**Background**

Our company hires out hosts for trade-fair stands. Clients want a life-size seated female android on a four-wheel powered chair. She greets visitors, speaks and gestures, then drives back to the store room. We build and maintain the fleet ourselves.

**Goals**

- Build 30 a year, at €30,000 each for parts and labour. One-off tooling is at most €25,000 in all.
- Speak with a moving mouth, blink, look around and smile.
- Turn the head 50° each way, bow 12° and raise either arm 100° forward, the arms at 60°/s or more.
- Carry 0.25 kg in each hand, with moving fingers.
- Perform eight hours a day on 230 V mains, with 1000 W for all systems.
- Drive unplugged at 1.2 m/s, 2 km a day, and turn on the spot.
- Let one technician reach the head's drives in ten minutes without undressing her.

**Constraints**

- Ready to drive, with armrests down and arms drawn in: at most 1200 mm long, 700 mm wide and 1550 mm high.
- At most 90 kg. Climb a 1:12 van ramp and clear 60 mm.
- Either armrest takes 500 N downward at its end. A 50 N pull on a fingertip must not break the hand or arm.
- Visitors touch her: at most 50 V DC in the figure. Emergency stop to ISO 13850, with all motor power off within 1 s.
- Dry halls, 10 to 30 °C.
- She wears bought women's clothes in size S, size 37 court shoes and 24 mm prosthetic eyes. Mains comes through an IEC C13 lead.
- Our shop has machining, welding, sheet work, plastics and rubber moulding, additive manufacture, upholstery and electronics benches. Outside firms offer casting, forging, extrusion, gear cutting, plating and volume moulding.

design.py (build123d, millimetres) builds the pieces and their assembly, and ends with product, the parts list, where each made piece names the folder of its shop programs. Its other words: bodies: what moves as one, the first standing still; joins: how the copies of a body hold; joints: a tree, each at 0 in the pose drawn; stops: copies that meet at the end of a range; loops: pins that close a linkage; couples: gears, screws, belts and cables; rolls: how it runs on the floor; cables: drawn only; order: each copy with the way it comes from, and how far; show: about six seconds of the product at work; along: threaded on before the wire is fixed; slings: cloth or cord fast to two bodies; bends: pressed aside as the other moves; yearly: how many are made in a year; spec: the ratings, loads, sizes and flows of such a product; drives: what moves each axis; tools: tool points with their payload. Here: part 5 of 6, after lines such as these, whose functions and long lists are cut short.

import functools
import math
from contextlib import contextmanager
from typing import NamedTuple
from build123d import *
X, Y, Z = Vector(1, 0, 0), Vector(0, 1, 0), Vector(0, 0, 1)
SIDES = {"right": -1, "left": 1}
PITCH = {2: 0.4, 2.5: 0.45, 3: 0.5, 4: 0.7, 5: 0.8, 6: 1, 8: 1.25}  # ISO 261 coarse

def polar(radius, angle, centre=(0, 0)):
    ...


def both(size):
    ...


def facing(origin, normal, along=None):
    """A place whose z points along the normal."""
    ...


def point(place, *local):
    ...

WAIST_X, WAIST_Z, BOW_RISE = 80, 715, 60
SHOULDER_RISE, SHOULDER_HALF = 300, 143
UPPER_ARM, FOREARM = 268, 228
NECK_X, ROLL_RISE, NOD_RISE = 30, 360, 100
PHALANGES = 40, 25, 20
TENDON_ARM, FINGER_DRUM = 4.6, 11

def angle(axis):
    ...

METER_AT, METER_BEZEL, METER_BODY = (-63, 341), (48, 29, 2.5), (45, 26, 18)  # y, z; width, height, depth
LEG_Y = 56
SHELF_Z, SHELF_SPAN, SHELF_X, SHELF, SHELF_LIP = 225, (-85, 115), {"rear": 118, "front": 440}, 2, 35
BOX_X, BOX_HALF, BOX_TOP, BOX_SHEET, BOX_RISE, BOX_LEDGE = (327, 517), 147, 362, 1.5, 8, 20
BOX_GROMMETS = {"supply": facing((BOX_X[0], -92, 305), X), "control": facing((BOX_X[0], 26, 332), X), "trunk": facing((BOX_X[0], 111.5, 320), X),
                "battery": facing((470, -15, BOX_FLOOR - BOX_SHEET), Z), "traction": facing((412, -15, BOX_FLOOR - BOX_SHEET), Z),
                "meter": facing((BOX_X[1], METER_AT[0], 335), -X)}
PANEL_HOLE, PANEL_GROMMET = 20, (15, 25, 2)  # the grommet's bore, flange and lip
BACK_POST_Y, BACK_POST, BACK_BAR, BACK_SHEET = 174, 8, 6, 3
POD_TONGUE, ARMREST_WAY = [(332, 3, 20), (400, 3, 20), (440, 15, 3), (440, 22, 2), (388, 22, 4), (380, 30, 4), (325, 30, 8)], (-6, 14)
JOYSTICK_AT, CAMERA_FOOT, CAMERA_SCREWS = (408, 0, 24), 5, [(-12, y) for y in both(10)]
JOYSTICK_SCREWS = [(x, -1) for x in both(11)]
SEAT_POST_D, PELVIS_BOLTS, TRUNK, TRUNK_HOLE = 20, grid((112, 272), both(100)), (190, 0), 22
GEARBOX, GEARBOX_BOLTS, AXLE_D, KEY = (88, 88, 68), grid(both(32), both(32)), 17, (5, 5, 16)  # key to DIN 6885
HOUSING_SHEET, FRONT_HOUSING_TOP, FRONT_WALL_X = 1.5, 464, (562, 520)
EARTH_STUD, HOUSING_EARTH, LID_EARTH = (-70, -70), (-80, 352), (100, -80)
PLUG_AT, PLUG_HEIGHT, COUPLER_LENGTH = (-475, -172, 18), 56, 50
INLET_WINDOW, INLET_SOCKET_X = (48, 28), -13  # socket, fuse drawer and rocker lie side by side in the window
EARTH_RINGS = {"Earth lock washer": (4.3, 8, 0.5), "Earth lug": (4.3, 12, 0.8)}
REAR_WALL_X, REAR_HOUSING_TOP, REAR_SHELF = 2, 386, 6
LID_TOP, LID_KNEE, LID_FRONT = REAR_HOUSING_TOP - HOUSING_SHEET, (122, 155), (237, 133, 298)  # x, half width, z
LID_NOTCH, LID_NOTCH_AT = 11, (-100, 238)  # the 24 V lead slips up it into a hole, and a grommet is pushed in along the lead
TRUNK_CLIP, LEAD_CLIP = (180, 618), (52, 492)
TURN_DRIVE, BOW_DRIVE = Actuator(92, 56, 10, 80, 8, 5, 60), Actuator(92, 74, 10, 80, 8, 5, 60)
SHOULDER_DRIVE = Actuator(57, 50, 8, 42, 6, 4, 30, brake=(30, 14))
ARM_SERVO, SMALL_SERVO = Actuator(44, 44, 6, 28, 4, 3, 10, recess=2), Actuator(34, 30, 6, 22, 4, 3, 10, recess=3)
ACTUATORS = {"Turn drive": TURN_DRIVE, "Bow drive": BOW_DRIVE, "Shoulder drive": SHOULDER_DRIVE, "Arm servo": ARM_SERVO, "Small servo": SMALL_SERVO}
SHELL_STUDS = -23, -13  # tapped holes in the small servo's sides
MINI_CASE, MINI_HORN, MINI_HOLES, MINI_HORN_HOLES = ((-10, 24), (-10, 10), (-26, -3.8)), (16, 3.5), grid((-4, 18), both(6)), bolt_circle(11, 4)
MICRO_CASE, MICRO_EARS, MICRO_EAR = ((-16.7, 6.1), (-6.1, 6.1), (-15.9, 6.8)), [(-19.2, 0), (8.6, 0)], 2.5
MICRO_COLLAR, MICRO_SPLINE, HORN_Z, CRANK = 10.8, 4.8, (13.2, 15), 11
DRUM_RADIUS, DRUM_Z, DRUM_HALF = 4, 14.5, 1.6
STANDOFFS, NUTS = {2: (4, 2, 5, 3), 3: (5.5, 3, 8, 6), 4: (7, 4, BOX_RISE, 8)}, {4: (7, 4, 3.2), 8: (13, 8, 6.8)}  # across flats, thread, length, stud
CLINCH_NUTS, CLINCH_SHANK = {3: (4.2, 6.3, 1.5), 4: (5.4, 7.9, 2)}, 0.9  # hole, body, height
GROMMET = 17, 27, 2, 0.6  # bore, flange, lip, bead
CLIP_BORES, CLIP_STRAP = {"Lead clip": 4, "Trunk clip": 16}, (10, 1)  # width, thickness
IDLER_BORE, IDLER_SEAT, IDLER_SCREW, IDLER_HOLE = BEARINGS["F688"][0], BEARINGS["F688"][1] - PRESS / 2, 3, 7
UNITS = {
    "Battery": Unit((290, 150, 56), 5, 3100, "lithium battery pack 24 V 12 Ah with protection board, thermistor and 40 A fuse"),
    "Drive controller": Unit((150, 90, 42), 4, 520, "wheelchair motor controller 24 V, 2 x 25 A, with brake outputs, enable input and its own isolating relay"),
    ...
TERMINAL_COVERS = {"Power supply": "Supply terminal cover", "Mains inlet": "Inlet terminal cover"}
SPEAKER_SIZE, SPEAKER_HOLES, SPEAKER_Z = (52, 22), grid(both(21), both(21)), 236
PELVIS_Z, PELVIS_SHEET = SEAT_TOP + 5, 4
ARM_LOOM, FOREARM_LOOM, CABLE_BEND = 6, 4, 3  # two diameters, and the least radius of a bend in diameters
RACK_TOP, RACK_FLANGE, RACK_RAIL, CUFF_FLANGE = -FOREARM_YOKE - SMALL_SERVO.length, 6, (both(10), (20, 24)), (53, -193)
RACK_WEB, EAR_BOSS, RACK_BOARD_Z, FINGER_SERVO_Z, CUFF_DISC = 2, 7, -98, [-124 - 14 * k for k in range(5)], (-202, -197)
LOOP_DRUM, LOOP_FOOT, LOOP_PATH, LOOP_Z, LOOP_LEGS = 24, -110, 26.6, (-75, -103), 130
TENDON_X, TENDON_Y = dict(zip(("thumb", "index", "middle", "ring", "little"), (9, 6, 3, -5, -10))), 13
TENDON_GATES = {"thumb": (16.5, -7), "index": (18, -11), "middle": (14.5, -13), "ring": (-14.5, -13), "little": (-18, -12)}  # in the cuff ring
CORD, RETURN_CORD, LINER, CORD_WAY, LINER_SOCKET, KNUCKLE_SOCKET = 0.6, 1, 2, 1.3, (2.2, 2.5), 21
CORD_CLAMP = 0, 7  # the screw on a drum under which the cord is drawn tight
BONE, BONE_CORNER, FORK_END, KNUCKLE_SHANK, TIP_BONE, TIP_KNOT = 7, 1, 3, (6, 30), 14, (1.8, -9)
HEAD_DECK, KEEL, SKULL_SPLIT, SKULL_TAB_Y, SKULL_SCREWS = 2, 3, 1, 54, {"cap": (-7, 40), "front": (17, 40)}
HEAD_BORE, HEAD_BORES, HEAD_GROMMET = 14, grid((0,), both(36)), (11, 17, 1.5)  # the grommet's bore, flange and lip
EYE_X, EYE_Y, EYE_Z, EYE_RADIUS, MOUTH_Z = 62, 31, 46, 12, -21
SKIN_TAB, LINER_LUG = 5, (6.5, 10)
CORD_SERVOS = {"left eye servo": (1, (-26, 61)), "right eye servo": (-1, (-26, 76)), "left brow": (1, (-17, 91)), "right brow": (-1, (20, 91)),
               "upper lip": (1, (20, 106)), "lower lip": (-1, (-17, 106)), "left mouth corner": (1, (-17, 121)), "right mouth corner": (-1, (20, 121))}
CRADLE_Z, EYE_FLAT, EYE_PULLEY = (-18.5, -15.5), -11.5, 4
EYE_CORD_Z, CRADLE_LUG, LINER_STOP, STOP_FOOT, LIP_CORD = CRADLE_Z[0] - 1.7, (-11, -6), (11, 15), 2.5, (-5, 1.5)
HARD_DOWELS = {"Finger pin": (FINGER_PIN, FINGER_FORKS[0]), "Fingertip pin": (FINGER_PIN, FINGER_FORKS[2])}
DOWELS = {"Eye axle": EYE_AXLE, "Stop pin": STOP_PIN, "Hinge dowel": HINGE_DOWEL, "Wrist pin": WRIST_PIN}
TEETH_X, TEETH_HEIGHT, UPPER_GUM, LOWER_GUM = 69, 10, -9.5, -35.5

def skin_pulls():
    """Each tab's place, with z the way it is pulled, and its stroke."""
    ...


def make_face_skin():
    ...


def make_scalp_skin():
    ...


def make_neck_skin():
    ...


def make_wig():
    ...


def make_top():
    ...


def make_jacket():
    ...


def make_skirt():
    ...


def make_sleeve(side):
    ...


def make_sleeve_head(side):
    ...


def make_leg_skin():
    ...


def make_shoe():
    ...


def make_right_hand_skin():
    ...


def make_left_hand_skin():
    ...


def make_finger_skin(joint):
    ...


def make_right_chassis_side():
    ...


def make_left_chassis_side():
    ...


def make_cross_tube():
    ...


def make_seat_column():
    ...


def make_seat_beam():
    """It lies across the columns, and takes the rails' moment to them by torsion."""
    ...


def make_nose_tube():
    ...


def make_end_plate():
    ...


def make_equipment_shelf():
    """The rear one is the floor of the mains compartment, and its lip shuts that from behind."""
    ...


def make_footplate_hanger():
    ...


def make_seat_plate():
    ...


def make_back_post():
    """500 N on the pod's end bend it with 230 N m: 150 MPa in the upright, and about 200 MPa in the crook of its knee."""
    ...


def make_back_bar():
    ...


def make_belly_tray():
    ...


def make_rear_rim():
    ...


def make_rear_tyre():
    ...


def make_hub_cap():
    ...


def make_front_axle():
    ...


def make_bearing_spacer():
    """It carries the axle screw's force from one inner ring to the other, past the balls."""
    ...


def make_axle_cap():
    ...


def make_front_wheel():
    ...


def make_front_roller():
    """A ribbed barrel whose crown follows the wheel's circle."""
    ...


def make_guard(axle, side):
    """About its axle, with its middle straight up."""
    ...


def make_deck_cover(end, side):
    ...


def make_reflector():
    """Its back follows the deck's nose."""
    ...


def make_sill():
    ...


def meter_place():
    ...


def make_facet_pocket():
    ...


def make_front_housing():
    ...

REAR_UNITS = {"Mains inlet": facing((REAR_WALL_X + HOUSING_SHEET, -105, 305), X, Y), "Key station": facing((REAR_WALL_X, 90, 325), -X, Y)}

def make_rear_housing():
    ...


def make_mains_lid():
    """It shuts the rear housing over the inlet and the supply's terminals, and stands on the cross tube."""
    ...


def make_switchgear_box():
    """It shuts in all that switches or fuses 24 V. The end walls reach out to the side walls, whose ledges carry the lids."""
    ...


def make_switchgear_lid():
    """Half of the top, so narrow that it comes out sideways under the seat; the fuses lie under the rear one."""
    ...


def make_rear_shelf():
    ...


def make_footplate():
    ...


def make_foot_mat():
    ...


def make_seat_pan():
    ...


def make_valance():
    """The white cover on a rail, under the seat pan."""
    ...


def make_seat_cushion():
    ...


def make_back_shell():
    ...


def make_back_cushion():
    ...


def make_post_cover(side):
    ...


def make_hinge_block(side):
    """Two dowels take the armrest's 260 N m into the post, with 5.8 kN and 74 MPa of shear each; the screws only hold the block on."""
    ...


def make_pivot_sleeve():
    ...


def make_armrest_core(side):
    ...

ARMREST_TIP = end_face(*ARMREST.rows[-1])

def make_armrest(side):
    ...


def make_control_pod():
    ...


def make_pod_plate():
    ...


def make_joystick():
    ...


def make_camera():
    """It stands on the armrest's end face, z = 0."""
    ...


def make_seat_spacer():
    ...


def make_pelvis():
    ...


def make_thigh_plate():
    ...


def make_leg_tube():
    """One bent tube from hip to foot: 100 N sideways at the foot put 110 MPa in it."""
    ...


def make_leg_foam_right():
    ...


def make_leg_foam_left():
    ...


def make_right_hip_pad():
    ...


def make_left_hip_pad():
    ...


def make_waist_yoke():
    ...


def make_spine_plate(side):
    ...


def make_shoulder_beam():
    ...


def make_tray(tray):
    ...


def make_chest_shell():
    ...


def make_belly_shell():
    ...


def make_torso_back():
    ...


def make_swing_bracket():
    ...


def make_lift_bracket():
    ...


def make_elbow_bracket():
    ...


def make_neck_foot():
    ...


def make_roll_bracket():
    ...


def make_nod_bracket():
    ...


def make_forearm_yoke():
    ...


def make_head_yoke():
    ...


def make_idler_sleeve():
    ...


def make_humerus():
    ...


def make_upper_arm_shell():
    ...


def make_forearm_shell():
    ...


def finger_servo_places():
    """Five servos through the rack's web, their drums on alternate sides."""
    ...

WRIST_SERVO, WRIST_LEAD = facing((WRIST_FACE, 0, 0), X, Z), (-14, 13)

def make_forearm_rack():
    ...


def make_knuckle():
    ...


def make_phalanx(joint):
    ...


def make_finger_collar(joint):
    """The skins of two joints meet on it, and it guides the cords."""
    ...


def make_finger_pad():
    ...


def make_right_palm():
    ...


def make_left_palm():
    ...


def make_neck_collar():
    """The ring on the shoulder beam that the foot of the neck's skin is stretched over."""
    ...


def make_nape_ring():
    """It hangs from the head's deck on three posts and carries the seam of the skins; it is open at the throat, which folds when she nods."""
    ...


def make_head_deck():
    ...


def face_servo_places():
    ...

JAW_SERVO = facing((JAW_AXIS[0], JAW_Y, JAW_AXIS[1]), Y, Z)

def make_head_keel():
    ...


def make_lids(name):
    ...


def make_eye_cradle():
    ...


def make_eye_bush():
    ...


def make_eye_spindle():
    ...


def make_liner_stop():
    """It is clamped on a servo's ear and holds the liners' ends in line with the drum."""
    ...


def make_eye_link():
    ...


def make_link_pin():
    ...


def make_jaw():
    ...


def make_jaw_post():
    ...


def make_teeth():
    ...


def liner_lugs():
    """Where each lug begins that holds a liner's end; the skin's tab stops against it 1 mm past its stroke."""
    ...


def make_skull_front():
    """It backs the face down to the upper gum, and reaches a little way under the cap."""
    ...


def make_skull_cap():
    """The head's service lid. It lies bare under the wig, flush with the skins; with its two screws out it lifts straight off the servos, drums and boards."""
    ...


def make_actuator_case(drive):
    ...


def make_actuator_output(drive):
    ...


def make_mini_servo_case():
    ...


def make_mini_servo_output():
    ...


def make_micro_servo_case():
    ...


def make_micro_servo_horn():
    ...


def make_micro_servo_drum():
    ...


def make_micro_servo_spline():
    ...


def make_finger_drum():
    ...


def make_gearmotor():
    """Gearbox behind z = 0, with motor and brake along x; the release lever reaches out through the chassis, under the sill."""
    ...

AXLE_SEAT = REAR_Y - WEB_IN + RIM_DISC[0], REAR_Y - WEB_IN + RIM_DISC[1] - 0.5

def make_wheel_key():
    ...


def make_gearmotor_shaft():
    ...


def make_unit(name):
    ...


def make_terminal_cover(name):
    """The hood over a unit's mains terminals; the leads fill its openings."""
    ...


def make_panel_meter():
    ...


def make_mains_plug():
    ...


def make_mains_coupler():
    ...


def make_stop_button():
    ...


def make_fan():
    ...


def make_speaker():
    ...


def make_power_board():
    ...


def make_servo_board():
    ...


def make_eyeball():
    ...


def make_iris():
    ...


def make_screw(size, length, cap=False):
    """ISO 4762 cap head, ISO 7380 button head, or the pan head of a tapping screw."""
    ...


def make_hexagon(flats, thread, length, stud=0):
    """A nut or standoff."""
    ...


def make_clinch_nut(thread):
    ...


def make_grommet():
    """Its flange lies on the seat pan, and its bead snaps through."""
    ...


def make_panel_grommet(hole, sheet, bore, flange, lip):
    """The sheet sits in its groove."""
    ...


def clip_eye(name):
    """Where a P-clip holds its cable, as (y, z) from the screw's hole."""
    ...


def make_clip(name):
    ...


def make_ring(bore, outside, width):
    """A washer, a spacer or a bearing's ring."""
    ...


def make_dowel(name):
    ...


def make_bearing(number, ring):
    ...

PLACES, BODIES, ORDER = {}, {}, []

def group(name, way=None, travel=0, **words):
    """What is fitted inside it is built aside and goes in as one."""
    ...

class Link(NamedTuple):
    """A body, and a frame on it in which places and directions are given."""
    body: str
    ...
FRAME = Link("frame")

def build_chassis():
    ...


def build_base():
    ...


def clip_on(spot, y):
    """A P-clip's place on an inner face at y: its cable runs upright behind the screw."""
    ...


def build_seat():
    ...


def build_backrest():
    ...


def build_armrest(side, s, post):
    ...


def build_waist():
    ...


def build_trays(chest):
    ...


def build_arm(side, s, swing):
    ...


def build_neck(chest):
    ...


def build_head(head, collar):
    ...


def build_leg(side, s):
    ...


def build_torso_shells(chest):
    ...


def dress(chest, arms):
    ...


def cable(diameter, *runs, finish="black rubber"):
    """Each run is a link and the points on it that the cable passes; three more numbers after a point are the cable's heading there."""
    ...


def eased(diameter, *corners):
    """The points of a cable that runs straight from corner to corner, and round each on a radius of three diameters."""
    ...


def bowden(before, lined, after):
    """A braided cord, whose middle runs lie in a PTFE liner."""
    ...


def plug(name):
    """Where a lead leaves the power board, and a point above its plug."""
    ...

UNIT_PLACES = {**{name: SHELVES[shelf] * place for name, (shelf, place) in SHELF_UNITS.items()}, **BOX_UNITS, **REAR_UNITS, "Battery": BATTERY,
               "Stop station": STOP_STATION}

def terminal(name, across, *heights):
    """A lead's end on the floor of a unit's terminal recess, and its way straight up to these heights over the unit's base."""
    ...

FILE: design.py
def port(name, across, height, out):
    """A lead's end in the back of a unit's terminal recess, and its way so far out."""
    return [tuple(point(UNIT_PLACES[name], UNITS[name].size[0] / 2 - 10 + run, across, height)) for run in (0, out)]


def through(grommet, aside, *depths):
    """Points of a lead that passes a grommet of the switchgear box, so far inside the box."""
    return [tuple(point(BOX_GROMMETS[grommet], *aside, depth)) for depth in depths]


def lead(diameter, start, end, *way):
    cable(diameter, (FRAME, *eased(diameter, *start, *way, *end[::-1])))


def wire_mains():
    inlet = point(REAR_UNITS["Mains inlet"], INLET_SOCKET_X, 0, -COUPLER_LENGTH)
    cable(7, (FRAME, (PLUG_AT[0] + PLUG_HEIGHT, *PLUG_AT[1:]), (-390, -171, 19), (-290, -150, 110), (-150, -120, 210), tuple(inlet - X * 35 - Z * 5),
              tuple(inlet)))
    cable(6, (FRAME, *terminal("Mains inlet", 0), (78, -98, 300), *terminal("Power supply", -30)[::-1]))
    lug, (y, z), rings = (SHELF_X["rear"] + EARTH_STUD[0], EARTH_STUD[1] + 5.5), HOUSING_EARTH, sum(ring[2] for ring in EARTH_RINGS.values())
    for across, *earth in ((-11, (58, -70, 282), (*lug, 255), (*lug, SHELF_Z + rings)),
                           (12, (54, y, 336), (22, y, z - 8), (REAR_WALL_X + HOUSING_SHEET + rings, y, z - 5.5)),
                           (7, (LID_EARTH[0] - 8, LID_EARTH[1], 350), (LID_EARTH[0] - 5.5, LID_EARTH[1], LID_TOP - HOUSING_SHEET - rings))):
        cable(3, (FRAME, *terminal("Mains inlet", across), *earth), finish="green plastic")


def wire_supply():
    lead(10, terminal("Power supply", 10, 80), terminal("Fuse block", -6, 70.5), (195, -106, 305), (200, *LID_NOTCH_AT), (280, *LID_NOTCH_AT),
         *through("supply", (0, 0), -38))
    lead(10, terminal("Fuse block", 6, 112), terminal("First contactor", -9.5, 112))
    lead(10, terminal("First contactor", 9.5, 98), terminal("Second contactor", -9.5, 98))
    lead(3, terminal("First contactor", 2.5, 38), terminal("Precharge relay", 7, 38), (408, 30, 272.5), (408, 61, 272.5))
    lead(3, terminal("Precharge relay", -7, 46), terminal("Precharge resistor", 6, 46))
    lead(3, terminal("Precharge resistor", -6, 40), terminal("Second contactor", 2.5, 40))
    lead(4, terminal("Fuse block", 19, 42), terminal("Computer", 30, 84), *through("traction", (0, -4.5), 43.5, -94))
    lead(3, terminal("Fuse block", -18, 100), [tuple(point(meter_place(), 0, 0, -METER_BODY[2]))], *through("meter", (0, 0), 30))
    lead(4, terminal("Fuse block", -14, 36), terminal("Charger", 2, 36))


def wire_traction():
    lead(4, terminal("Charger", -9, 46), terminal("Battery fuse block", -3, 46), (430, -32, 280.5))
    lead(8, terminal("Battery", -30, 72), terminal("Battery fuse block", 11, 62), (480, 150, 148), *through("battery", (0, 0), -85, 63.5))
    lead(8, terminal("Battery fuse block", -11, 60), terminal("Traction contactor", 9.5, 60))
    lead(8, terminal("Traction contactor", 0, 52), terminal("Drive controller", 0, 72), *through("traction", (0, 2.5), 53.5, -82))
    for s in both(1):
        lead(7, terminal("Drive controller", -s * 12, 119), [(184, s * y, 104) for y in (139, 90)])


def wire_stop_circuit():
    lead(4, terminal("Battery fuse block", 3, 78), port("Safety controller", 11, 78, 23))
    lead(4, terminal("Fuse block", 14, 70), port("Safety controller", 11, 70, 21))
    lead(4, port("Safety controller", 4, 64, 32), terminal("First contactor", -2)[:1])
    lead(4, port("Safety controller", -11, 74, 21), terminal("Second contactor", -2, 74))
    lead(4, port("Safety controller", -11, 82, 21), terminal("Precharge relay", 0, 82), (401, 68, 316.5))
    lead(4, port("Safety controller", 11, 86, 21), terminal("Traction contactor", -11, 86), (401, -10, 320.5))
    lead(4, terminal("Drive controller", -22, 64), port("Safety controller", 3, 94.5, 112), (318, 23, 159))
    lead(5, port("Key station", 0, 24, 30), port("Safety controller", -3, 94.5, 114), (-62, 110, 275), (-56, 90, 192), (10, 84, 192), (60, 84, 158),
         (318, 29, 158))
    lead(5, port("Stop station", 0, 27, 60), port("Safety controller", 3, 100.5, 130), (-50, -70, 720), (-48, -66, 630), (20, -40, 470), (110, -36, 420),
         (230, -30, 385))


def wire_chair(chest, rests):
    def clipped(name, link, x=0, y=0):
        return [tuple(point(link.place, 0, *clip_eye(name)) + (x, y, z)) for z in (-9, -5, 5, 9)]

    def trunk(diameter, start, x, y):
        foot, *riser = ((TRUNK[0] + x, y, z) for z in (400, 462, 530, 545))
        return (FRAME, *eased(diameter, *start, foot, riser[0]), *riser[1:], *clipped("Trunk clip", clip_on(TRUNK_CLIP, PELVIS_SHEET - LEG_Y), x, y),
                (156, 7 * y - 10, 680))

    cable(10, trunk(10, [*terminal("Second contactor", 9.5, 85.5), *through("trunk", (0, 0), -90)], -2.9, 0),
          (chest, (86, 0, -30), (70, 0, 30), (82, 0, 66), *plug("supply")[::-1]))
    cable(5, trunk(5, [*port("Computer", -20, 40, 40), (317, 60, 260), (270, 40, 300), (235, -14, 350)], 4.3, -2.4),
          (chest, (72, -34, -20), (52, -64, 60), (20, -64, 104), (0, -48, 118), (-6, -16, 144), (-20, -2, 150), (-26, 0, 135)))
    cable(4, trunk(4, port("Safety controller", -3, 100.5, 140), 4.2, 2.4),
          (chest, (76, 20, -20), (80, -16, 60), *plug("logic")[::-1]))
    starts = {"right": [*terminal("Drive controller", 24, 64), (317, -60, 159), (317, -60, 260)], "left": [*port("Computer", 10, 40, 40), (317, 95, 300)]}
    way, height = -ARMREST_WAY[0], ARMREST_WAY[1]
    ends = {"right": (JOYSTICK_AT[0], 1 - way, JOYSTICK_AT[2]), "left": (343.6, way, height)}
    for side, s in SIDES.items():
        clip = clipped("Lead clip", clip_on(LEAD_CLIP, s * BACK_POST_Y))
        cable(4, (FRAME, *eased(4, *starts[side], (250, s * 90, 400), (190, s * 164, 440), (*clip[0][:2], 450), clip[0]), *clip[1:],
                  (8, s * 169, 548), (-30, s * 182, 590), (-56, s * 210, 622)),
              (rests[side], *((x, s * way, height) for x in (-46, -30, ends[side][0] - 20, ends[side][0] - 6)), ends[side]))
    cable(3, (rests["left"].at(ARMREST_TIP), (30, -20, 42), (24, -20, 58), (-4, -16, 62), (-24, -8, 40), (-18, 0, 16), (-14, 0, CAMERA_FOOT)))


def wire_torso(waist, chest):
    cable(5, (chest, *plug("12 V"), (48, 66, 132), (10, 60, 128), (0, 34, 134), (6, 14, 122), (19, 10, 113)))
    cable(6, (chest, *plug("6 V"), (48, 66, 184), (10, 60, 200), (0, 34, 212), (16, 12, 208), (19, 10, 193)))
    cable(4, (chest, *plug("controller"), (48, -66, 126), (10, -60, 136), (-2, -40, 142), (-20, -16, 152), (-26, -14, 135)))
    cable(3, (chest, *plug("amplifier"), (48, -66, 166), (10, -60, 192), (-4, -36, 204), (-26, -10, 208), (-30, -8, 192)))
    cable(3, (chest, *plug("fan"), (48, -66, 196), (10, -60, 226), (-6, -38, 236), (-32, -28, 240), (-37, -20, 240)))
    cable(2, (chest, (-26, 14, 135), (-18, 14, 156), (-18, 4, 198), (-28, 0, 204), (-30, 0, 192)))
    cable(3, (chest, (-30, 8, 192), (-24, 12, 210), (0, 42, 228), (14, 60, 230), (46, 60, 230), (56, 40, 230), (56, 26, 230)))
    cable(5, (chest, *plug("waist"), (93, 24, 72), (95, 24, 36), (76, 21, 7)), (waist, (46, 12, BOW_RISE)))
    cable(5, (waist, (46, -12, BOW_RISE), (58, -14, 44), (56, -14, 4)), (FRAME, (WAIST_X + 58, -8, WAIST_Z - 26), (WAIST_X + 46, 0, WAIST_Z - 34)))


def wire_twist(twist, fore, rack):
    """Both legs of the U run round the drum from their cleats, and its bight rolls half as far as the rack turns: a leg is 7 degrees long at the least.
    No bend is tighter than 12 mm. Past the cleats the loom curls in to the servo and to the board."""
    (top, low), curl, leave, slope = LOOP_Z, CABLE_BEND * FOREARM_LOOM, 55, 0.41
    radius, upper, lower = (top - low) / 2, (LOOP_LEGS - twist) / 2, (LOOP_LEGS + twist) / 2
    rise = slope * LOOP_PATH * math.radians(leave) / 2

    def tail(z, sweep):
        centre = polar(LOOP_PATH - curl, 90 + leave)
        return [*((*polar(LOOP_PATH, 90 + leave * k / 4), z + rise * (k / 4) ** 2) for k in range(4)),
                *((*polar(curl, 90 + leave + sweep * k / 4, centre), z + rise + slope * curl * math.radians(sweep * k / 4)) for k in range(5))]

    def leg(z, length):
        steps = math.ceil(length / 16)
        return [(*polar(LOOP_PATH, 90 - length * k / steps), z) for k in range(1, steps)]

    bight = [(*polar(LOOP_PATH, 90 - lower - math.degrees(on / LOOP_PATH)), low + radius + up) for up, on in (polar(radius, turn) for turn in range(0, 181, 30))]
    last = tail(low, 180 - leave)
    cable(FOREARM_LOOM, (fore, *tail(top, 101)[::-1], *leg(top, upper)), (Link(fore.body, rack.place), *bight[:4]),
          (rack, *bight[4:], *leg(low, lower)[::-1], *last, (-6.6, last[-1][1], -86, 1, 0, 0)))


def wire_arm(side, s, chest, swing, lift, upper, fore, rack):
    """The loom rolls round the swing drive in a bight, and crosses the lift in a bow near its axis and the elbow on its axis, so that its length hardly changes."""
    def round_drive(turn, y, radius=SHOULDER_DRIVE.diameter / 2 + 4):
        x, z = polar(radius, 90 + turn, (0, SHOULDER_RISE))
        return x, s * y, z

    cable(ARM_LOOM, (chest, *plug(f"{side} arm"), (70, s * 52, 218), (42, s * 70, 262), (20, s * 70, 280)))
    bight = 80 + angle(f"{side} shoulder swing") / 2
    cable(ARM_LOOM, (chest, round_drive(-20, 58, SHOULDER_DRIVE.diameter / 2), round_drive(-12, 58), round_drive(10, 58), round_drive(bight / 2 - 10, 58), round_drive(bight - 30, 58),
                     round_drive(bight, 76), round_drive(bight - 30, 94)), (swing, (0, -s * 38, 33), (0, -s * 16, 35), (-6, 0, 28.5)))
    cable(ARM_LOOM, (swing, (-20, *polar(SHOULDER_DRIVE.diameter / 2, 90 + s * 45), 7, -s * 6, 3), (2, -s * 31, 25), (23, -s * 31, 20), (34, -s * 23, 12)),
          (lift, (38, -s * 12, 6), (38, -s * 6, -16), (32, -s * 2, -39), (22, 0, -62, -1, 0, -2)))
    turned = Link(lift.body, upper.place)
    cable(ARM_LOOM, (turned, (-22, 0, -62), (-27, 0, -74)),
          (upper, (-26, 0, -92), (-16, 16, -124), (-16, -14, -165), (-23, 0, -198), (-27, 0, -228), (-27, 3, -250), (-21, 5, -UPPER_ARM + 7)))
    cable(FOREARM_LOOM, (upper.at(Pos(0, 0, -UPPER_ARM)), (-13, -6, 17.7), (-18, -16, 24), (-14, -29, 17)),
          (fore, (0, -31, 0), (-12, -30, -14), (-21.5, -27, -24), (-22.5, -17, -31), (-22, -5, -37), (-21.5, 0, -46), (-17, 0, -54)))
    wire_twist(s * angle(f"{side} forearm twist"), fore, rack)
    cable(3, (rack, *eased(3, (-6.6, 12, -92), (-17, 11, -92), (-17, 10, -110), (-24, 10, -124), (-24, 10, -174)),
              *((*WRIST_LEAD, z) for z in (-189, -193, -204)), (-11, 13, -211), (-7, 10, -213)))
    for k, z in enumerate(FINGER_SERVO_Z):
        x = -17 + 1.7 * k
        cable(1.5, (rack, (-6.6, 5 * k - 10, -108), (-17, 3 * k - 13, -111), (x, -17, -116), (x, -17, -119), (x, -17, z + 4), (-8, -11.4, z)))


def string_hand(side, s, rack, hand, digits):
    """A tendon closes each digit. Its liner is bonded into the palm and slides 7 mm each way through the cuff as the wrist bends; the drum makes up for that.
    An elastic cord along the back, knotted at 1.3 times its free length (3 N), opens the digit against its stops."""
    for digit, place in finger_servo_places().items():
        x, y, z = point(place, 0, 0, DRUM_Z)
        lane, gate, root = TENDON_X[digit], TENDON_GATES[digit], digits[digit][0][0]
        palm = [(lane - 2, -9, -14), (lane, -3, -15)] if digit == "thumb" else [(lane, -9.5, -17), (lane, -4, -29)]

        def along(arm):
            return [(root, (0, arm, 16), (0, arm, 4)), *((bone, (0, arm, -PHALANGES[k] / 2 if k < 2 else -6)) for _, bone, k in digits[digit])]

        bowden([(Link(f"{side} {digit} drum", rack.place), (x, y - FINGER_DRUM, z))],
               [(rack, (*gate, CUFF_FLANGE[1] + 3), (*gate, CUFF_FLANGE[1]), (*gate, CUFF_DISC[0] - 2), (0.8 * gate[0], -TENDON_Y, -214)),
                (hand, (lane, -TENDON_Y, -6), *palm),
                (root, *[(0, 3, 39)] * (digit == "thumb"), (0, TENDON_ARM, 32), (0, TENDON_ARM, 28), (0, TENDON_ARM, KNUCKLE_SOCKET))], along(TENDON_ARM))
        cable(RETURN_CORD, (root, (0, -TENDON_ARM, KNUCKLE_SHANK[1])), *along(-TENDON_ARM), finish="white rubber")


def wire_head(chest, roll, turn, head, eyes, jaw):
    cable(5, (chest, *plug("head"), (78, 0, 246), (48, 14, 292), (8, 22.5, 314), (4, 22.5, 340), (-4, 17, ROLL_RISE)))
    cable(4, (chest, (-13, 14, ROLL_RISE + 9.5, 3, 5, 10)), (roll, (-28, 26, 29), (-4, 16.5, 33, 7, -7, 0)))
    cable(4, (roll, (-4, -16.5, 33, 0, -4, 7), (-4, -24.5, 52)), (turn, (-1, -19, 70), (0, -4, NOD_RISE - 17, 0, 7, 8)))
    cable(4, (turn, (-16.3, -2, NOD_RISE + 4.7, -4, 9, -1)),
          (head, (-20, 9, 1), (-20, 21, -2), (-16, 32, -1), (-8, 39, 5), (0, 39, 15), *eased(4, (3, 37, 28), (3, 37, 46), (-21, 28, 46), (-21, 28, 33.6))))
    cable(4, (chest, *plug("face"), (80, -34, 186), (78, -12, 246), (48, -14, 292), (8, -22.5, 314), (4, -22.5, 340), (6, -23, ROLL_RISE)),
          (roll, (-10, -27, 20), (10, -26, 38)), (turn, (8, -26, 58), (-10, -29, 76)),
          (head, (-12, -36, -4), *eased(4, (3, -37, 24), (3, -37, 46), (-21, -28, 46), (-21, -28, 33.6))))
    lanes = {-1: 0, 1: 0}
    for place in face_servo_places().values():
        x, y, z = point(place, -15, 0, MICRO_CASE[2][0])
        s = int(math.copysign(1, y))
        k = lanes[s] = lanes[s] + 1
        over = [(x, s * 21, z - 22), (x, s * 20, z - 2)] if x > 0 and z > 80 else [(x - 6, s * 24, z)]
        cable(1.4, (head, (-44, s * (4 + 4 * k), 33.6), (-40, s * (20 + 2 * k), 52), *over, (x, y, z)))
    cable(3, (head, (-30, -6, 33.6), (-28, 0, 41), (-14, 16, 41), (10, 26, 38), (20, 22, 30), tuple(point(JAW_SERVO, 18, -10, -14))))

    def from_drum(name, way):
        """A cord's start on its drum, and its way out through the liner stop."""
        s, (x, z) = CORD_SERVOS[name]
        y, z = s * (KEEL / 2 + DRUM_Z), z + way * DRUM_RADIUS
        return [(Link(name, head.place), (x, y, z))], (head, *((x + LINER_STOP[1] + run, y, z) for run in (-LINER_SOCKET[1], 1)), (x + 26, s * 21, z - 3))

    for side, s in SIDES.items():
        for way in both(1):
            (drum, stop), across = from_drum(f"{side} eye servo", way), -s * way * EYE_PULLEY
            bowden(drum, [stop, (head, (20, s * EYE_Y + across, 48), (38, s * EYE_Y + across, 29)),
                          (Link("eye tilt", eyes[side].place), *((CRADLE_LUG[0] + run, across, EYE_CORD_Z) for run in (-2, LINER_SOCKET[1])))],
                   [(eyes[side], (0, across, EYE_CORD_Z))])
    for name, link, (back, gum), bend, edge in (("upper lip", head, (TEETH_X - 1, UPPER_GUM - LIP_CORD[1]), (50, 36, 82), (91.5, MOUTH_Z + 5)),
                                                ("lower lip", jaw, (TEETH_X - 3, LOWER_GUM + LIP_CORD[1]), (26, -38, 80), (91, MOUTH_Z - 6))):
        (drum, stop), s = from_drum(name, -1), CORD_SERVOS[name][0]
        y = -s * LIP_CORD[0]  # the cord leaves the gum and is bonded behind the lip's edge, which it draws off the teeth
        bowden(drum, [stop, (head, bend, (42, s * 45, 50), (46, s * 42, 10), (53, s * 33, -8)),
                      (link, (55, s * 17, max(gum, -28)), (back - 6, y, gum), (back, y, gum))],
               [(link, (back + 14, y, gum), (back + 17, y, gum), (edge[0], y, edge[1]))])
    for name, lug in liner_lugs().items():  # the liner is bonded into its lug
        (drum, stop), s = from_drum(name, -1), CORD_SERVOS[name][0]
        way = [(46, s * 24, 97)] if "brow" in name else [(42, s * 30, 104), (42, s * 46, 76), (44, s * 49, 44), (48, s * 48, 16)]
        bowden(drum, [stop[:3], (head, *way), (head.at(lug), *((0, 0, z) for z in (LINER_LUG[1] + 5, LINER_LUG[1], 0)))],
               [(head, tuple(skin_pulls()[name][0].position))])


def build():
    build_chassis()
    build_base()
    build_backrest()
    build_seat()
    with group("figure", Z, 100):
        waist, chest, swings = build_waist()
        build_trays(chest)
        roll, turn, head, collar = build_neck(chest)
        build_torso_shells(chest)
        arms = {side: build_arm(side, s, swings[side]) for side, s in SIDES.items()}
        eyes, jaw, crown = build_head(head, collar)
    FRAME.screws(8, 16, Z, PELVIS_Z + PELVIS_SHEET, PELVIS_BOLTS, locked=True)
    legs = [build_leg(side, s) for side, s in SIDES.items()]
    dress(chest, arms)
    for leg, skin in legs:
        leg.fit("Shoe", X, 260, press=skin)
    head.fit("Wig", Z, 240, rests=crown)  # its elastic cap and hook-and-loop tape keep it on
    rests = {side: build_armrest(side, s, f"Back post-{k + 1}") for k, (side, s) in enumerate(SIDES.items())}
    FRAME.at(REAR_UNITS["Mains inlet"] * Pos(INLET_SOCKET_X, 0, 0) * Rot(180, 0, 0)).fit("Mains coupler", Z, press="Mains inlet-1")
    FRAME.at(facing(PLUG_AT, X)).fit("Mains plug", X)
    wire_mains()
    wire_supply()
    wire_traction()
    wire_stop_circuit()
    wire_chair(chest, rests)
    wire_torso(waist, chest)
    wire_head(chest, roll, turn, head, eyes, jaw)
    for side, s in SIDES.items():
        wire_arm(side, s, chest, swings[side], *arms[side][:4])
        string_hand(side, s, *arms[side][3:])


def copies(name, piece):
    return [place * piece for place in PLACES[name]]


build()

if __name__ == "__main__":
    assembly = Compound(children=[
        *copies("Right chassis side", make_right_chassis_side()),  # Right chassis side
        *copies("Left chassis side", make_left_chassis_side()),  # Left chassis side
        *copies("Cross tube", make_cross_tube()),  # Cross tube
        *copies("Nose tube", make_nose_tube()),  # Nose tube
        *copies("End plate", make_end_plate()),  # End plate
        *copies("Equipment shelf", make_equipment_shelf()),  # Equipment shelf
        *copies("Footplate hanger", make_footplate_hanger()),  # Footplate hanger
        *copies("Seat column", make_seat_column()),  # Seat column
        *copies("Seat beam", make_seat_beam()),  # Seat beam
        *copies("Seat plate", make_seat_plate()),  # Seat plate
        *copies("Back post", make_back_post()),  # Back post
        *copies("Back bar", make_back_bar()),  # Back bar
        *copies("Belly tray", make_belly_tray()),  # Belly tray
        *copies("Rear rim", make_rear_rim()),  # Rear rim
        *copies("Hub cap", make_hub_cap()),  # Hub cap
        *copies("Front axle", make_front_axle()),  # Front axle
        *copies("Bearing spacer", make_bearing_spacer()),  # Bearing spacer
        *copies("Axle cap", make_axle_cap()),  # Axle cap
        *copies("Right rear guard", make_guard("rear", "right")),  # Right rear guard
        *copies("Left rear guard", make_guard("rear", "left")),  # Left rear guard
        *copies("Right front guard", make_guard("front", "right")),  # Right front guard
        *copies("Left front guard", make_guard("front", "left")),  # Left front guard
        *copies("Right rear deck", make_deck_cover("rear", "right")),  # Right rear deck
        *copies("Left rear deck", make_deck_cover("rear", "left")),  # Left rear deck
        *copies("Right front deck", make_deck_cover("front", "right")),  # Right front deck
        *copies("Left front deck", make_deck_cover("front", "left")),  # Left front deck
        *copies("Sill", make_sill()),  # Sill
        *copies("Front housing", make_front_housing()),  # Front housing
        *copies("Facet pocket", make_facet_pocket()),  # Facet pocket
        *copies("Rear housing", make_rear_housing()),  # Rear housing
        *copies("Mains lid", make_mains_lid()),  # Mains lid
        *copies("Switchgear box", make_switchgear_box()),  # Switchgear box
        *copies("Switchgear lid", make_switchgear_lid()),  # Switchgear lid
        *copies("Rear shelf", make_rear_shelf()),  # Rear shelf
        *copies("Footplate", make_footplate()),  # Footplate
        *copies("Foot mat", make_foot_mat()),  # Foot mat
        *copies("Seat pan", make_seat_pan()),  # Seat pan
        *copies("Valance", make_valance()),  # Valance
        *copies("Seat cushion", make_seat_cushion()),  # Seat cushion
        *copies("Back shell", make_back_shell()),  # Back shell
        *copies("Back cushion", make_back_cushion()),  # Back cushion
        *copies("Right post cover", make_post_cover("right")),  # Right post cover
        *copies("Left post cover", make_post_cover("left")),  # Left post cover
        *copies("Right hinge block", make_hinge_block("right")),  # Right hinge block
        *copies("Left hinge block", make_hinge_block("left")),  # Left hinge block
        *copies("Pivot sleeve", make_pivot_sleeve()),  # Pivot sleeve
        *copies("Right armrest core", make_armrest_core("right")),  # Right armrest core
        *copies("Left armrest core", make_armrest_core("left")),  # Left armrest core
        *copies("Right armrest", make_armrest("right")),  # Right armrest
        *copies("Left armrest", make_armrest("left")),  # Left armrest
        *copies("Control pod", make_control_pod()),  # Control pod
        *copies("Pod plate", make_pod_plate()),  # Pod plate
        *copies("Seat spacer", make_seat_spacer()),  # Seat spacer
        *copies("Pelvis", make_pelvis()),  # Pelvis
        *copies("Thigh plate", make_thigh_plate()),  # Thigh plate
        *copies("Leg tube", make_leg_tube()),  # Leg tube
        *copies("Leg foam right half", make_leg_foam_right()),  # Leg foam right half
        *copies("Leg foam left half", make_leg_foam_left()),  # Leg foam left half
        *copies("Leg skin", make_leg_skin()),  # Leg skin
        *copies("Right hip pad", make_right_hip_pad()),  # Right hip pad
        *copies("Left hip pad", make_left_hip_pad()),  # Left hip pad
        *copies("Waist yoke", make_waist_yoke()),  # Waist yoke
        *copies("Right spine plate", make_spine_plate("right")),  # Right spine plate
        *copies("Left spine plate", make_spine_plate("left")),  # Left spine plate
        *copies("Shoulder beam", make_shoulder_beam()),  # Shoulder beam
        *copies("Front tray", make_tray("front")),  # Front tray
        *copies("Back tray", make_tray("back")),  # Back tray
        *copies("Power board", make_power_board()),  # Power board
        *copies("Servo board", make_servo_board()),  # Servo board
        *copies("Chest shell", make_chest_shell()),  # Chest shell
        *copies("Belly shell", make_belly_shell()),  # Belly shell
        *copies("Torso back", make_torso_back()),  # Torso back

        *copies("Swing bracket", make_swing_bracket()),  # Swing bracket
        *copies("Lift bracket", make_lift_bracket()),  # Lift bracket
        *copies("Humerus", make_humerus()),  # Humerus
        *copies("Elbow bracket", make_elbow_bracket()),  # Elbow bracket
        *copies("Forearm yoke", make_forearm_yoke()),  # Forearm yoke
        *copies("Idler sleeve", make_idler_sleeve()),  # Idler sleeve
        *copies("Upper arm shell", make_upper_arm_shell()),  # Upper arm shell
        *copies("Forearm shell", make_forearm_shell()),  # Forearm shell
        *copies("Forearm rack", make_forearm_rack()),  # Forearm rack
        *copies("Right palm", make_right_palm()),  # Right palm
        *copies("Left palm", make_left_palm()),  # Left palm
        *copies("Knuckle", make_knuckle()),  # Knuckle
        *copies("Finger root", make_phalanx(0)),  # Finger root
        *copies("Finger middle", make_phalanx(1)),  # Finger middle
        *copies("Finger tip", make_phalanx(2)),  # Finger tip
        *copies("Finger root collar", make_finger_collar(0)),  # Finger root collar
        *copies("Finger middle collar", make_finger_collar(1)),  # Finger middle collar
        *copies("Finger pad", make_finger_pad()),  # Finger pad
        *copies("Finger root skin", make_finger_skin(0)),  # Finger root skin
        *copies("Finger middle skin", make_finger_skin(1)),  # Finger middle skin
        *copies("Finger tip skin", make_finger_skin(2)),  # Finger tip skin
        *copies("Right hand skin", make_right_hand_skin()),  # Right hand skin
        *copies("Left hand skin", make_left_hand_skin()),  # Left hand skin
        *copies("Neck foot", make_neck_foot()),  # Neck foot
        *copies("Roll bracket", make_roll_bracket()),  # Roll bracket
        *copies("Nod bracket", make_nod_bracket()),  # Nod bracket
        *copies("Head yoke", make_head_yoke()),  # Head yoke
        *copies("Neck collar", make_neck_collar()),  # Neck collar
        *copies("Nape ring", make_nape_ring()),  # Nape ring
        *copies("Head deck", make_head_deck()),  # Head deck
        *copies("Head keel", make_head_keel()),  # Head keel
        *copies("Upper lids", make_lids("upper lids")),  # Upper lids
        *copies("Lower lids", make_lids("lower lids")),  # Lower lids
        *copies("Eye cradle", make_eye_cradle()),  # Eye cradle
        *copies("Eye bush", make_eye_bush()),  # Eye bush
        *copies("Eye spindle", make_eye_spindle()),  # Eye spindle
        *copies("Liner stop", make_liner_stop()),  # Liner stop
        *copies("Eye link", make_eye_link()),  # Eye link
        *copies("Link pin", make_link_pin()),  # Link pin
        *copies("Jaw", make_jaw()),  # Jaw
        *copies("Jaw post", make_jaw_post()),  # Jaw post
        *copies("Teeth", make_teeth()),  # Teeth
        *copies("Skull front", make_skull_front()),  # Skull front
        *copies("Skull cap", make_skull_cap()),  # Skull cap
        *copies("Face skin", make_face_skin()),  # Face skin
        *copies("Scalp skin", make_scalp_skin()),  # Scalp skin
        *copies("Neck skin", make_neck_skin()),  # Neck skin
        *copies("Gearmotor", make_gearmotor()),  # Gearmotor
        *copies("Gearmotor shaft", make_gearmotor_shaft()),  # Gearmotor shaft
        *copies("Wheel key", make_wheel_key()),  # Wheel key
        *copies("Rear tyre", make_rear_tyre()),  # Rear tyre
        *copies("Front wheel", make_front_wheel()),  # Front wheel
        *copies("Front roller", make_front_roller()),  # Front roller
        *copies("Joystick", make_joystick()),  # Joystick
        *copies("Camera", make_camera()),  # Camera
        *copies("Stop button", make_stop_button()),  # Stop button
        *copies("Reflector", make_reflector()),  # Reflector
        *copies("Panel meter", make_panel_meter()),  # Panel meter
        *copies("Mains plug", make_mains_plug()),  # Mains plug
        *copies("Turn drive", make_actuator_case(TURN_DRIVE)),  # Turn drive
        *copies("Turn drive output", make_actuator_output(TURN_DRIVE)),  # Turn drive output
        *copies("Bow drive", make_actuator_case(BOW_DRIVE)),  # Bow drive
        *copies("Bow drive output", make_actuator_output(BOW_DRIVE)),  # Bow drive output
        *copies("Shoulder drive", make_actuator_case(SHOULDER_DRIVE)),  # Shoulder drive
        *copies("Shoulder drive output", make_actuator_output(SHOULDER_DRIVE)),  # Shoulder drive output
        *copies("Arm servo", make_actuator_case(ARM_SERVO)),  # Arm servo
        *copies("Arm servo output", make_actuator_output(ARM_SERVO)),  # Arm servo output
        *copies("Small servo", make_actuator_case(SMALL_SERVO)),  # Small servo
        *copies("Small servo output", make_actuator_output(SMALL_SERVO)),  # Small servo output
        *copies("Mini servo", make_mini_servo_case()),  # Mini servo
        *copies("Mini servo output", make_mini_servo_output()),  # Mini servo output
        *copies("Micro servo", make_micro_servo_case()),  # Micro servo
        *copies("Micro servo horn", make_micro_servo_horn()),  # Micro servo horn
        *copies("Micro servo drum", make_micro_servo_drum()),  # Micro servo drum
        *copies("Micro servo spline", make_micro_servo_spline()),  # Micro servo spline
        *copies("Finger drum", make_finger_drum()),  # Finger drum
        *copies("Mains coupler", make_mains_coupler()),  # Mains coupler
        *copies("Grommet", make_grommet()),  # Grommet
        *copies("Box grommet", make_panel_grommet(PANEL_HOLE, BOX_SHEET, *PANEL_GROMMET)),  # Box grommet
        *copies("Head grommet", make_panel_grommet(HEAD_BORE, HEAD_DECK, *HEAD_GROMMET)),  # Head grommet
        *copies("Fan", make_fan()),  # Fan
        *copies("Speaker", make_speaker()),  # Speaker
        *copies("Eyeball", make_eyeball()),  # Eyeball
        *copies("Iris", make_iris()),  # Iris
        *copies("Wig", make_wig()),  # Wig
        *copies("Shoe", make_shoe()),  # Shoe
        *copies("Top", make_top()),  # Top
        *copies("Skirt", make_skirt()),  # Skirt
        *copies("Jacket", make_jacket()),  # Jacket
        *copies("Right sleeve head", make_sleeve_head("right")),  # Right sleeve head
        *copies("Left sleeve head", make_sleeve_head("left")),  # Left sleeve head
        *copies("Right sleeve", make_sleeve("right")),  # Right sleeve
        *copies("Left sleeve", make_sleeve("left")),  # Left sleeve
        *copies("Amplifier", make_unit("Amplifier")),  # Amplifier
        *copies("Battery", make_unit("Battery")),  # Battery
        *copies("Computer", make_unit("Computer")),  # Computer
        *copies("Converter 12 V", make_unit("Converter 12 V")),  # Converter 12 V
        *copies("Converter 6 V", make_unit("Converter 6 V")),  # Converter 6 V
        *copies("Drive controller", make_unit("Drive controller")),  # Drive controller
        *copies("Fuse block", make_unit("Fuse block")),  # Fuse block
        *copies("Mains inlet", make_unit("Mains inlet")),  # Mains inlet
        *copies("Inlet terminal cover", make_terminal_cover("Mains inlet")),  # Inlet terminal cover
        *copies("Motion controller", make_unit("Motion controller")),  # Motion controller
        *copies("Power supply", make_unit("Power supply")),  # Power supply
        *copies("Supply terminal cover", make_terminal_cover("Power supply")),  # Supply terminal cover
        *copies("Stop station", make_unit("Stop station")),  # Stop station
        *copies("Precharge resistor", make_unit("Precharge resistor")),  # Precharge resistor
        *copies("First contactor", make_unit("First contactor")),  # First contactor
        *copies("Second contactor", make_unit("Second contactor")),  # Second contactor
        *copies("Charger", make_unit("Charger")),  # Charger
        *copies("Battery fuse block", make_unit("Battery fuse block")),  # Battery fuse block
        *copies("Precharge relay", make_unit("Precharge relay")),  # Precharge relay
        *copies("Traction contactor", make_unit("Traction contactor")),  # Traction contactor
        *copies("Safety controller", make_unit("Safety controller")),  # Safety controller
        *copies("Key station", make_unit("Key station")),  # Key station
        *copies("Bearing 6002 inner", make_bearing("6002", "inner")),  # Bearing 6002 inner
        *copies("Bearing 6002 outer", make_bearing("6002", "outer")),  # Bearing 6002 outer
        *copies("Bearing F688 inner", make_bearing("F688", "inner")),  # Bearing F688 inner
        *copies("Bearing F688 outer", make_bearing("F688", "outer")),  # Bearing F688 outer
        *copies("Earth lock washer", make_ring(*EARTH_RINGS["Earth lock washer"])),  # Earth lock washer
        *copies("Earth lug", make_ring(*EARTH_RINGS["Earth lug"])),  # Earth lug
        *copies("Eye axle", make_dowel("Eye axle")),  # Eye axle
        *copies("Finger pin", make_dowel("Finger pin")),  # Finger pin
        *copies("Fingertip pin", make_dowel("Fingertip pin")),  # Fingertip pin
        *copies("Wrist pin", make_dowel("Wrist pin")),  # Wrist pin
        *copies("Stop pin", make_dowel("Stop pin")),  # Stop pin
        *copies("Hinge dowel", make_dowel("Hinge dowel")),  # Hinge dowel
        *copies("Lead clip", make_clip("Lead clip")),  # Lead clip
        *copies("Trunk clip", make_clip("Trunk clip")),  # Trunk clip
        *copies("Standoff M2", make_hexagon(*STANDOFFS[2])),  # Standoff M2
        *copies("Standoff M3", make_hexagon(*STANDOFFS[3])),  # Standoff M3
        *copies("Standoff M4", make_hexagon(*STANDOFFS[4])),  # Standoff M4
        *copies("Clinch nut M3", make_clinch_nut(3)),  # Clinch nut M3
        *copies("Clinch nut M4", make_clinch_nut(4)),  # Clinch nut M4
        *copies("Nut M4", make_hexagon(*NUTS[4])),  # Nut M4
        *copies("Nut M8", make_hexagon(*NUTS[8])),  # Nut M8
        *copies("Screw M2x3", make_screw(2, 3, cap=True)),  # Screw M2x3
        *copies("Screw M2x5", make_screw(2, 5, cap=True)),  # Screw M2x5
        *copies("Screw M2x6", make_screw(2, 6, cap=True)),  # Screw M2x6
        *copies("Screw M2x8", make_screw(2, 8, cap=True)),  # Screw M2x8
        *copies("Screw M2x12, thread lock", make_screw(2, 12, cap=True)),  # Screw M2x12, thread lock
        *copies("Screw M3x6", make_screw(3, 6)),  # Screw M3x6
        *copies("Screw M3x8", make_screw(3, 8)),  # Screw M3x8
        *copies("Screw M3x8, thread lock", make_screw(3, 8)),  # Screw M3x8, thread lock
        *copies("Screw M3x10", make_screw(3, 10)),  # Screw M3x10
        *copies("Screw M3x10, thread lock", make_screw(3, 10)),  # Screw M3x10, thread lock
        *copies("Screw M3x14", make_screw(3, 14)),  # Screw M3x14
        *copies("Screw M3x16", make_screw(3, 16)),  # Screw M3x16
        *copies("Screw M3x20, thread lock", make_screw(3, 20)),  # Screw M3x20, thread lock
        *copies("Screw M4x6", make_screw(4, 6)),  # Screw M4x6
        *copies("Screw M4x8", make_screw(4, 8)),  # Screw M4x8
        *copies("Screw M4x10", make_screw(4, 10)),  # Screw M4x10
        *copies("Screw M4x10, thread lock", make_screw(4, 10)),  # Screw M4x10, thread lock
        *copies("Screw M4x12, thread lock", make_screw(4, 12)),  # Screw M4x12, thread lock
        *copies("Screw M4x14", make_screw(4, 14)),  # Screw M4x14
        *copies("Screw M5x8", make_screw(5, 8)),  # Screw M5x8
        *copies("Screw M5x10", make_screw(5, 10)),  # Screw M5x10
        *copies("Screw M5x12, thread lock", make_screw(5, 12)),  # Screw M5x12, thread lock
        *copies("Screw M5x16, thread lock", make_screw(5, 16)),  # Screw M5x16, thread lock
        *copies("Screw M5x20, thread lock", make_screw(5, 20)),  # Screw M5x20, thread lock
        *copies("Screw M6x12, thread lock", make_screw(6, 12)),  # Screw M6x12, thread lock
        *copies("Screw M6x16, thread lock", make_screw(6, 16)),  # Screw M6x16, thread lock
        *copies("Screw M8x16, thread lock", make_screw(8, 16)),  # Screw M8x16, thread lock
        *copies("Screw M8x20, thread lock", make_screw(8, 20)),  # Screw M8x20, thread lock
        *copies("Screw M8x25, thread lock", make_screw(8, 25)),  # Screw M8x25, thread lock
        *copies("Screw M8x45, thread lock", make_screw(8, 45)),  # Screw M8x45, thread lock
        *copies("Tapping screw 2.9x9.5", make_screw(2.9, 9.5)),  # Tapping screw 2.9x9.5
        *copies("Tapping screw 2.9x13", make_screw(2.9, 13)),  # Tapping screw 2.9x13
        *copies("Tapping screw 2.9x25", make_screw(2.9, 25)),  # Tapping screw 2.9x25
    ])

STEEL, STAINLESS, BRASS = "mild steel S235", "stainless steel 303", "brass C360"
SHEET_ALLOY, BAR_ALLOY = "aluminium 5052-H32", "aluminium 6061-T6"
BLACK, WHITE, BRIGHT = "black paint", "white paint", "aluminium"
BLACK_PLASTIC, GREY_PLASTIC, WHITE_PLASTIC = "black plastic", "#55585c plastic", "white plastic"
GREY_FOAM, PALE_FOAM, FLESH, IVORY = "#8c8d92 plastic", "#e8dfc0 plastic", "#e3bda0 plastic", "#f0efe4 plastic"

# material, finish: pieces
MADE = {
    (STEEL, BLACK): ["Right chassis side", "Left chassis side", "Cross tube", "Nose tube", "End plate", "Equipment shelf", "Footplate hanger", "Seat column",
        "Seat beam", "Seat plate", "Back bar", "Leg tube"],
    ("structural steel S355", BLACK): ["Back post", "Thigh plate"],
    ("structural steel S355", "zinc steel"): ["Neck foot", "Roll bracket"],
    (SHEET_ALLOY, BLACK): ["Belly tray", "Rear shelf", "Pod plate"],
    (BAR_ALLOY, BRIGHT): ["Rear rim", "Axle cap", "Seat spacer", "Waist yoke", "Shoulder beam", "Humerus"],
    (STAINLESS, STAINLESS): ["Front axle", "Bearing spacer", "Pivot sleeve", "Idler sleeve"],
    ("PETG", BLACK_PLASTIC): ["Right rear guard", "Left rear guard", "Right front guard", "Left front guard", "Skull cap"],
    ("ABS", WHITE): ["Right rear deck", "Left rear deck", "Right front deck", "Left front deck"],
    ("PETG", GREY_PLASTIC): ["Sill"],
    (SHEET_ALLOY, WHITE): ["Front housing", "Rear housing", "Mains lid", "Switchgear box", "Switchgear lid", "Back shell"],
    (BAR_ALLOY, WHITE): ["Right armrest core", "Left armrest core"],
    (BAR_ALLOY, BLACK): ["Hub cap", "Footplate", "Right hinge block", "Left hinge block"],
    ("rubber", "black rubber"): ["Foot mat"],
    ("ABS", WHITE_PLASTIC): ["Seat pan"],
    ("foam", GREY_FOAM): ["Seat cushion", "Back cushion"],
    ("PETG", WHITE): ["Right armrest", "Left armrest", "Right post cover", "Left post cover", "Valance"],
    ("ABS", BLACK_PLASTIC): ["Control pod"],
    (SHEET_ALLOY, BRIGHT): ["Pelvis", "Right spine plate", "Left spine plate", "Front tray", "Back tray", "Swing bracket",
        "Lift bracket", "Elbow bracket", "Forearm yoke", "Nod bracket", "Head yoke", "Head deck", "Head keel", "Eye link"],
    ("foam", PALE_FOAM): ["Leg foam right half", "Leg foam left half", "Right hip pad", "Left hip pad"],
    ("silicone", FLESH): ["Leg skin", "Finger root skin", "Finger middle skin", "Finger tip skin", "Right hand skin", "Left hand skin", "Face skin",
        "Scalp skin", "Neck skin"],
    ("FR4", "green plastic"): ["Power board", "Servo board"],
    ("PETG", WHITE_PLASTIC): ["Chest shell", "Belly shell", "Torso back"],
    ("resin", WHITE_PLASTIC): ["Facet pocket", "Upper arm shell", "Forearm shell", "Skull front", "Teeth"],
    ("aluminium A356-T6", BRIGHT): ["Forearm rack"],
    ("resin", GREY_PLASTIC): ["Neck collar", "Nape ring", "Eye cradle", "Liner stop", "Jaw"],
    ("aluminium 7075-T6", BRIGHT): ["Knuckle", "Finger root", "Finger middle", "Finger tip"],
    ("resin", FLESH): ["Right palm", "Left palm", "Finger root collar", "Finger middle collar", "Finger pad", "Upper lids", "Lower lids"],
    (BRASS, "brass"): ["Eye bush", "Eye spindle", "Link pin", "Jaw post"],
}


def tapped(thread, spots, start, end):
    return [{"male": False, "d": thread, "pitch": PITCH[thread], "from": [*spot, start], "to": [*spot, end]} for spot in spots]


def bought(sold_as, **parts):
    """The pieces of one article: name=(grams, finish, threads)."""
    return {name.replace("_", " "): {"bought": sold_as, "grams": grams, "finish": finish, **({"threads": threads[0]} if threads else {})}
            for name, (grams, finish, *threads) in parts.items()}


def actuator(name, grams, sold_as):
    size = ACTUATORS[name]
    back = tapped(size.thread, size.holes, -size.length, 2 * size.thread + 2 - size.length)
    if size.recess:
        back += tapped(IDLER_SCREW, [(0, 0)], size.recess - size.length, size.recess + IDLER_HOLE - size.length)
    if size == SMALL_SERVO:
        back += [{"male": False, "d": 3, "pitch": PITCH[3], "from": [0, s * size.diameter / 2, z],
                  "to": [0, s * (size.diameter / 2 - 5), z]} for s in both(1) for z in SHELL_STUDS]
    return bought(sold_as, **{name: (round(0.85 * grams), BLACK, back),
                              f"{name} output": (round(0.15 * grams), BRIGHT, tapped(size.thread, size.holes, 0, -size.output))})


def garment(sold_as, grams, finish=IVORY, material="fabric"):
    return {"bought": sold_as, "material": material, "finish": finish, "grams": grams}


def standard(name):
    size = name.partition(",")[0].split()[-1]
    return {"Tapping": "TAPPING ", "Nut": "ISO4032 ", "Screw": "ISO4762 " if size.startswith("M2") else "ISO7380 "}[name.split()[0]] + size


PIECES = {
    **{name: {"folder": name.lower().replace(" ", "_"), "material": material, "finish": finish} for (material, finish),
       names in MADE.items() for name in names},
    **{name: {"bought": standard(name)} for name in PLACES if name.startswith(("Screw", "Tapping", "Nut"))},
    **{f"Clinch nut M{thread}": {"bought": f"CLINCH M{thread}"} for thread in CLINCH_NUTS},
    **{name: {"bought": f"nylon P-clip for {bore} mm, M4", "material": "PA6", "finish": BLACK_PLASTIC} for name, bore in CLIP_BORES.items()},
    "Grommet": {"bought": f"push-in rubber cable bush, bore {GROMMET[0]}, for a {TRUNK_HOLE} mm hole", "material": "rubber", "finish": "black rubber", "grams": 2},
    "Box grommet": {"bought": "rubber grommet for a 20 mm hole, 20 x 15, 1.5 mm panel", "material": "rubber", "finish": "black rubber", "grams": 1.9, "flexible": True},
    "Head grommet": {"bought": "thin-walled rubber cable bush, bore 11, for a 14 mm hole in 2 mm sheet", "material": "rubber", "finish": "black rubber", "grams": 0.6, "flexible": True},
    **{f"Bearing 6002 {ring}": {"bought": "BEARING 6002"} for ring in ("inner", "outer")},
    **bought("flanged ball bearing F688ZZ, 8 x 16 x 5, flange 18", Bearing_F688_inner=(1, "steel"), Bearing_F688_outer=(3, "steel")),
    **{name: {"bought": f"ISO2338 {d}x{length}"} for name, (d, length) in DOWELS.items()},
    **{name: {"bought": f"hardened dowel pin {d} m6 x {length}, steel, ISO 8734", "material": "hardened steel, 60 HRC", "finish": "ground steel"}
       for name, (d, length) in HARD_DOWELS.items()},
    **{f"Standoff M{d}": {"bought": f"brass board pillar M{d} x {length}, {flats} across flats, with a stud of {stud}", "finish": "brass",
                          "threads": [*tapped(d, [(0, 0)], length, 0.5), {"male": True, "d": d, "pitch": PITCH[d], "from": [0, 0, 0], "to": [0, 0, -stud]}]}
       for flats, d, length, stud in STANDOFFS.values()},
    **{name: {"bought": unit.sold_as, "grams": unit.grams, "finish": unit.finish, "threads": tapped(unit.thread, unit.holes, 0, 2 * unit.thread + 2)} for name,
       unit in UNITS.items()},
    **bought(UNITS["Stop station"].sold_as, Stop_button=(15, "red plastic")),
    **{cover: {"bought": UNITS[name].sold_as, "material": "PC V0", "finish": BLACK_PLASTIC, "grams": 4} for name, cover in TERMINAL_COVERS.items()},
    "Panel meter": {"bought": "snap-in panel voltmeter 24 V, 48 x 29", "material": "ABS", "finish": BLACK_PLASTIC, "grams": 20},
    **bought("wheelchair gear motor 24 V 250 W, 20 N m at the axle, with electromagnetic brake 2 N m and release lever",
             Gearmotor=(3300, BLACK, tapped(6, GEARBOX_BOLTS, 0, -12)), Gearmotor_shaft=(300, "steel", tapped(8, [(0, 0)], AXLE_SEAT[1], AXLE_SEAT[1] - 16))),
    **bought("parallel key DIN 6885 A 5 x 5 x 16", Wheel_key=(3, "steel")),
    **bought("roller-rimmed wheel 9 inch, 14 ribbed rollers", Front_wheel=(600, BLACK_PLASTIC), Front_roller=(65, "#3a3a3c plastic")),
    **bought("wheelchair joystick module 5 V, two Hall axes", Joystick=(80, BLACK_PLASTIC, tapped(3, JOYSTICK_SCREWS, 0, 6))),
    **bought("USB camera 5 V on a ball mount, with microphone", Camera=(110, BLACK_PLASTIC)),
    **actuator("Turn drive", 950, "joint actuator 24 V 80 W, 30 N m, strain wave 100:1, crossed roller bearing, 14 bit encoder, CAN driver"),
    **actuator("Bow drive", 1300, "joint actuator 24 V 80 W, 30 N m, strain wave 100:1, crossed roller bearing, 14 bit encoder, CAN driver, spring brake 0.5 N m"),
    **actuator("Shoulder drive", 490,
               "joint actuator 24 V 50 W, 15 N m, strain wave 100:1, thin-section bearing pair, 14 bit encoder, CAN driver, spring brake 0.15 N m"),
    # A push of 20 N on the laden hand tilts the arm twist's output with 13 N m and the forearm twist's with 5.3 N m
    **actuator("Arm servo", 260, "bus servo 24 V 25 W, steel gears 250:1, 12 bit magnetic encoder, output flange on a crossed roller bearing 30 x 41 x 5"),
    **actuator("Small servo", 110, "bus servo 12 V 12 W, metal spur gears 345:1, 12 bit magnetic encoder, output flange on a crossed roller bearing 20 x 31 x 5"),
    **bought("mini bus servo 12 V 6 W, metal spur gears 260:1, 12 bit magnetic encoder",
             Mini_servo=(30, BLACK_PLASTIC, tapped(2, MINI_HOLES, MINI_CASE[2][0], MINI_CASE[2][0] + 4)),
             Mini_servo_output=(3, BRIGHT, tapped(2, MINI_HORN_HOLES, 0, -MINI_HORN[1]))),
    **bought("coreless micro servo 6 V, metal spur gears 250:1, potentiometer, 270 degrees, with aluminium horn and cord drum",
             Micro_servo=(13, "#2a3f8f plastic"), Micro_servo_drum=(1, BRIGHT, tapped(2, [(0, 0)], DRUM_Z + DRUM_HALF, DRUM_Z + DRUM_HALF - 4.5)),
             **{f"Micro servo {part}": (1, BRIGHT, tapped(2, [(0, 0)], HORN_Z[1], HORN_Z[1] - 5)) for part in ("horn", "spline")}),
    **bought("aluminium cord drum 22 mm for a 4.8 mm spline, with a cord clamp",
             Finger_drum=(3, BRIGHT, tapped(2, [CORD_CLAMP], DRUM_Z + DRUM_HALF, DRUM_Z - DRUM_HALF))),
    **bought("IEC C13 connector, 10 A, moulded on the mains lead", Mains_coupler=(30, BLACK_PLASTIC)),
    **bought("earthed mains plug CEE 7/7, 16 A", Mains_plug=(45, BLACK_PLASTIC)),
    "Earth lock washer": {"bought": "serrated lock washer DIN 6798 A 4.3", "finish": "steel"},
    "Earth lug": {"bought": "earth ring terminal M4, tinned copper", "finish": "steel"},
    **bought("self-adhesive amber reflector 24 x 16", Reflector=(2, "#e8891a plastic")),
    **bought("fan 40 x 40 x 10, 24 V 2 W", Fan=(15, BLACK_PLASTIC)),
    **bought("boxed loudspeaker 52 mm, 8 ohm 5 W", Speaker=(70, BLACK_PLASTIC, tapped(3, SPEAKER_HOLES, 0, 8))),
    **bought("acrylic prosthetic eye 24 mm, dark brown", Eyeball=(7, WHITE_PLASTIC), Iris=(1, "#24160f plastic")),
    "Rear tyre": garment("solid tyre 10 x 3 inch", 1500, "black rubber", "rubber"),
    "Wig": garment("black bob wig with fringe, on an elastic cap", 160, "#0e0d10 plastic"),
    "Shoe": garment("pointed court shoe, size 37", 190, "#e6dfcf plastic", "leather"),
    "Top": garment("white round-neck top, size S", 130),
    "Skirt": garment("white pencil skirt, size S", 220),
    "Jacket": garment("white collarless jacket, size S: body", 330),
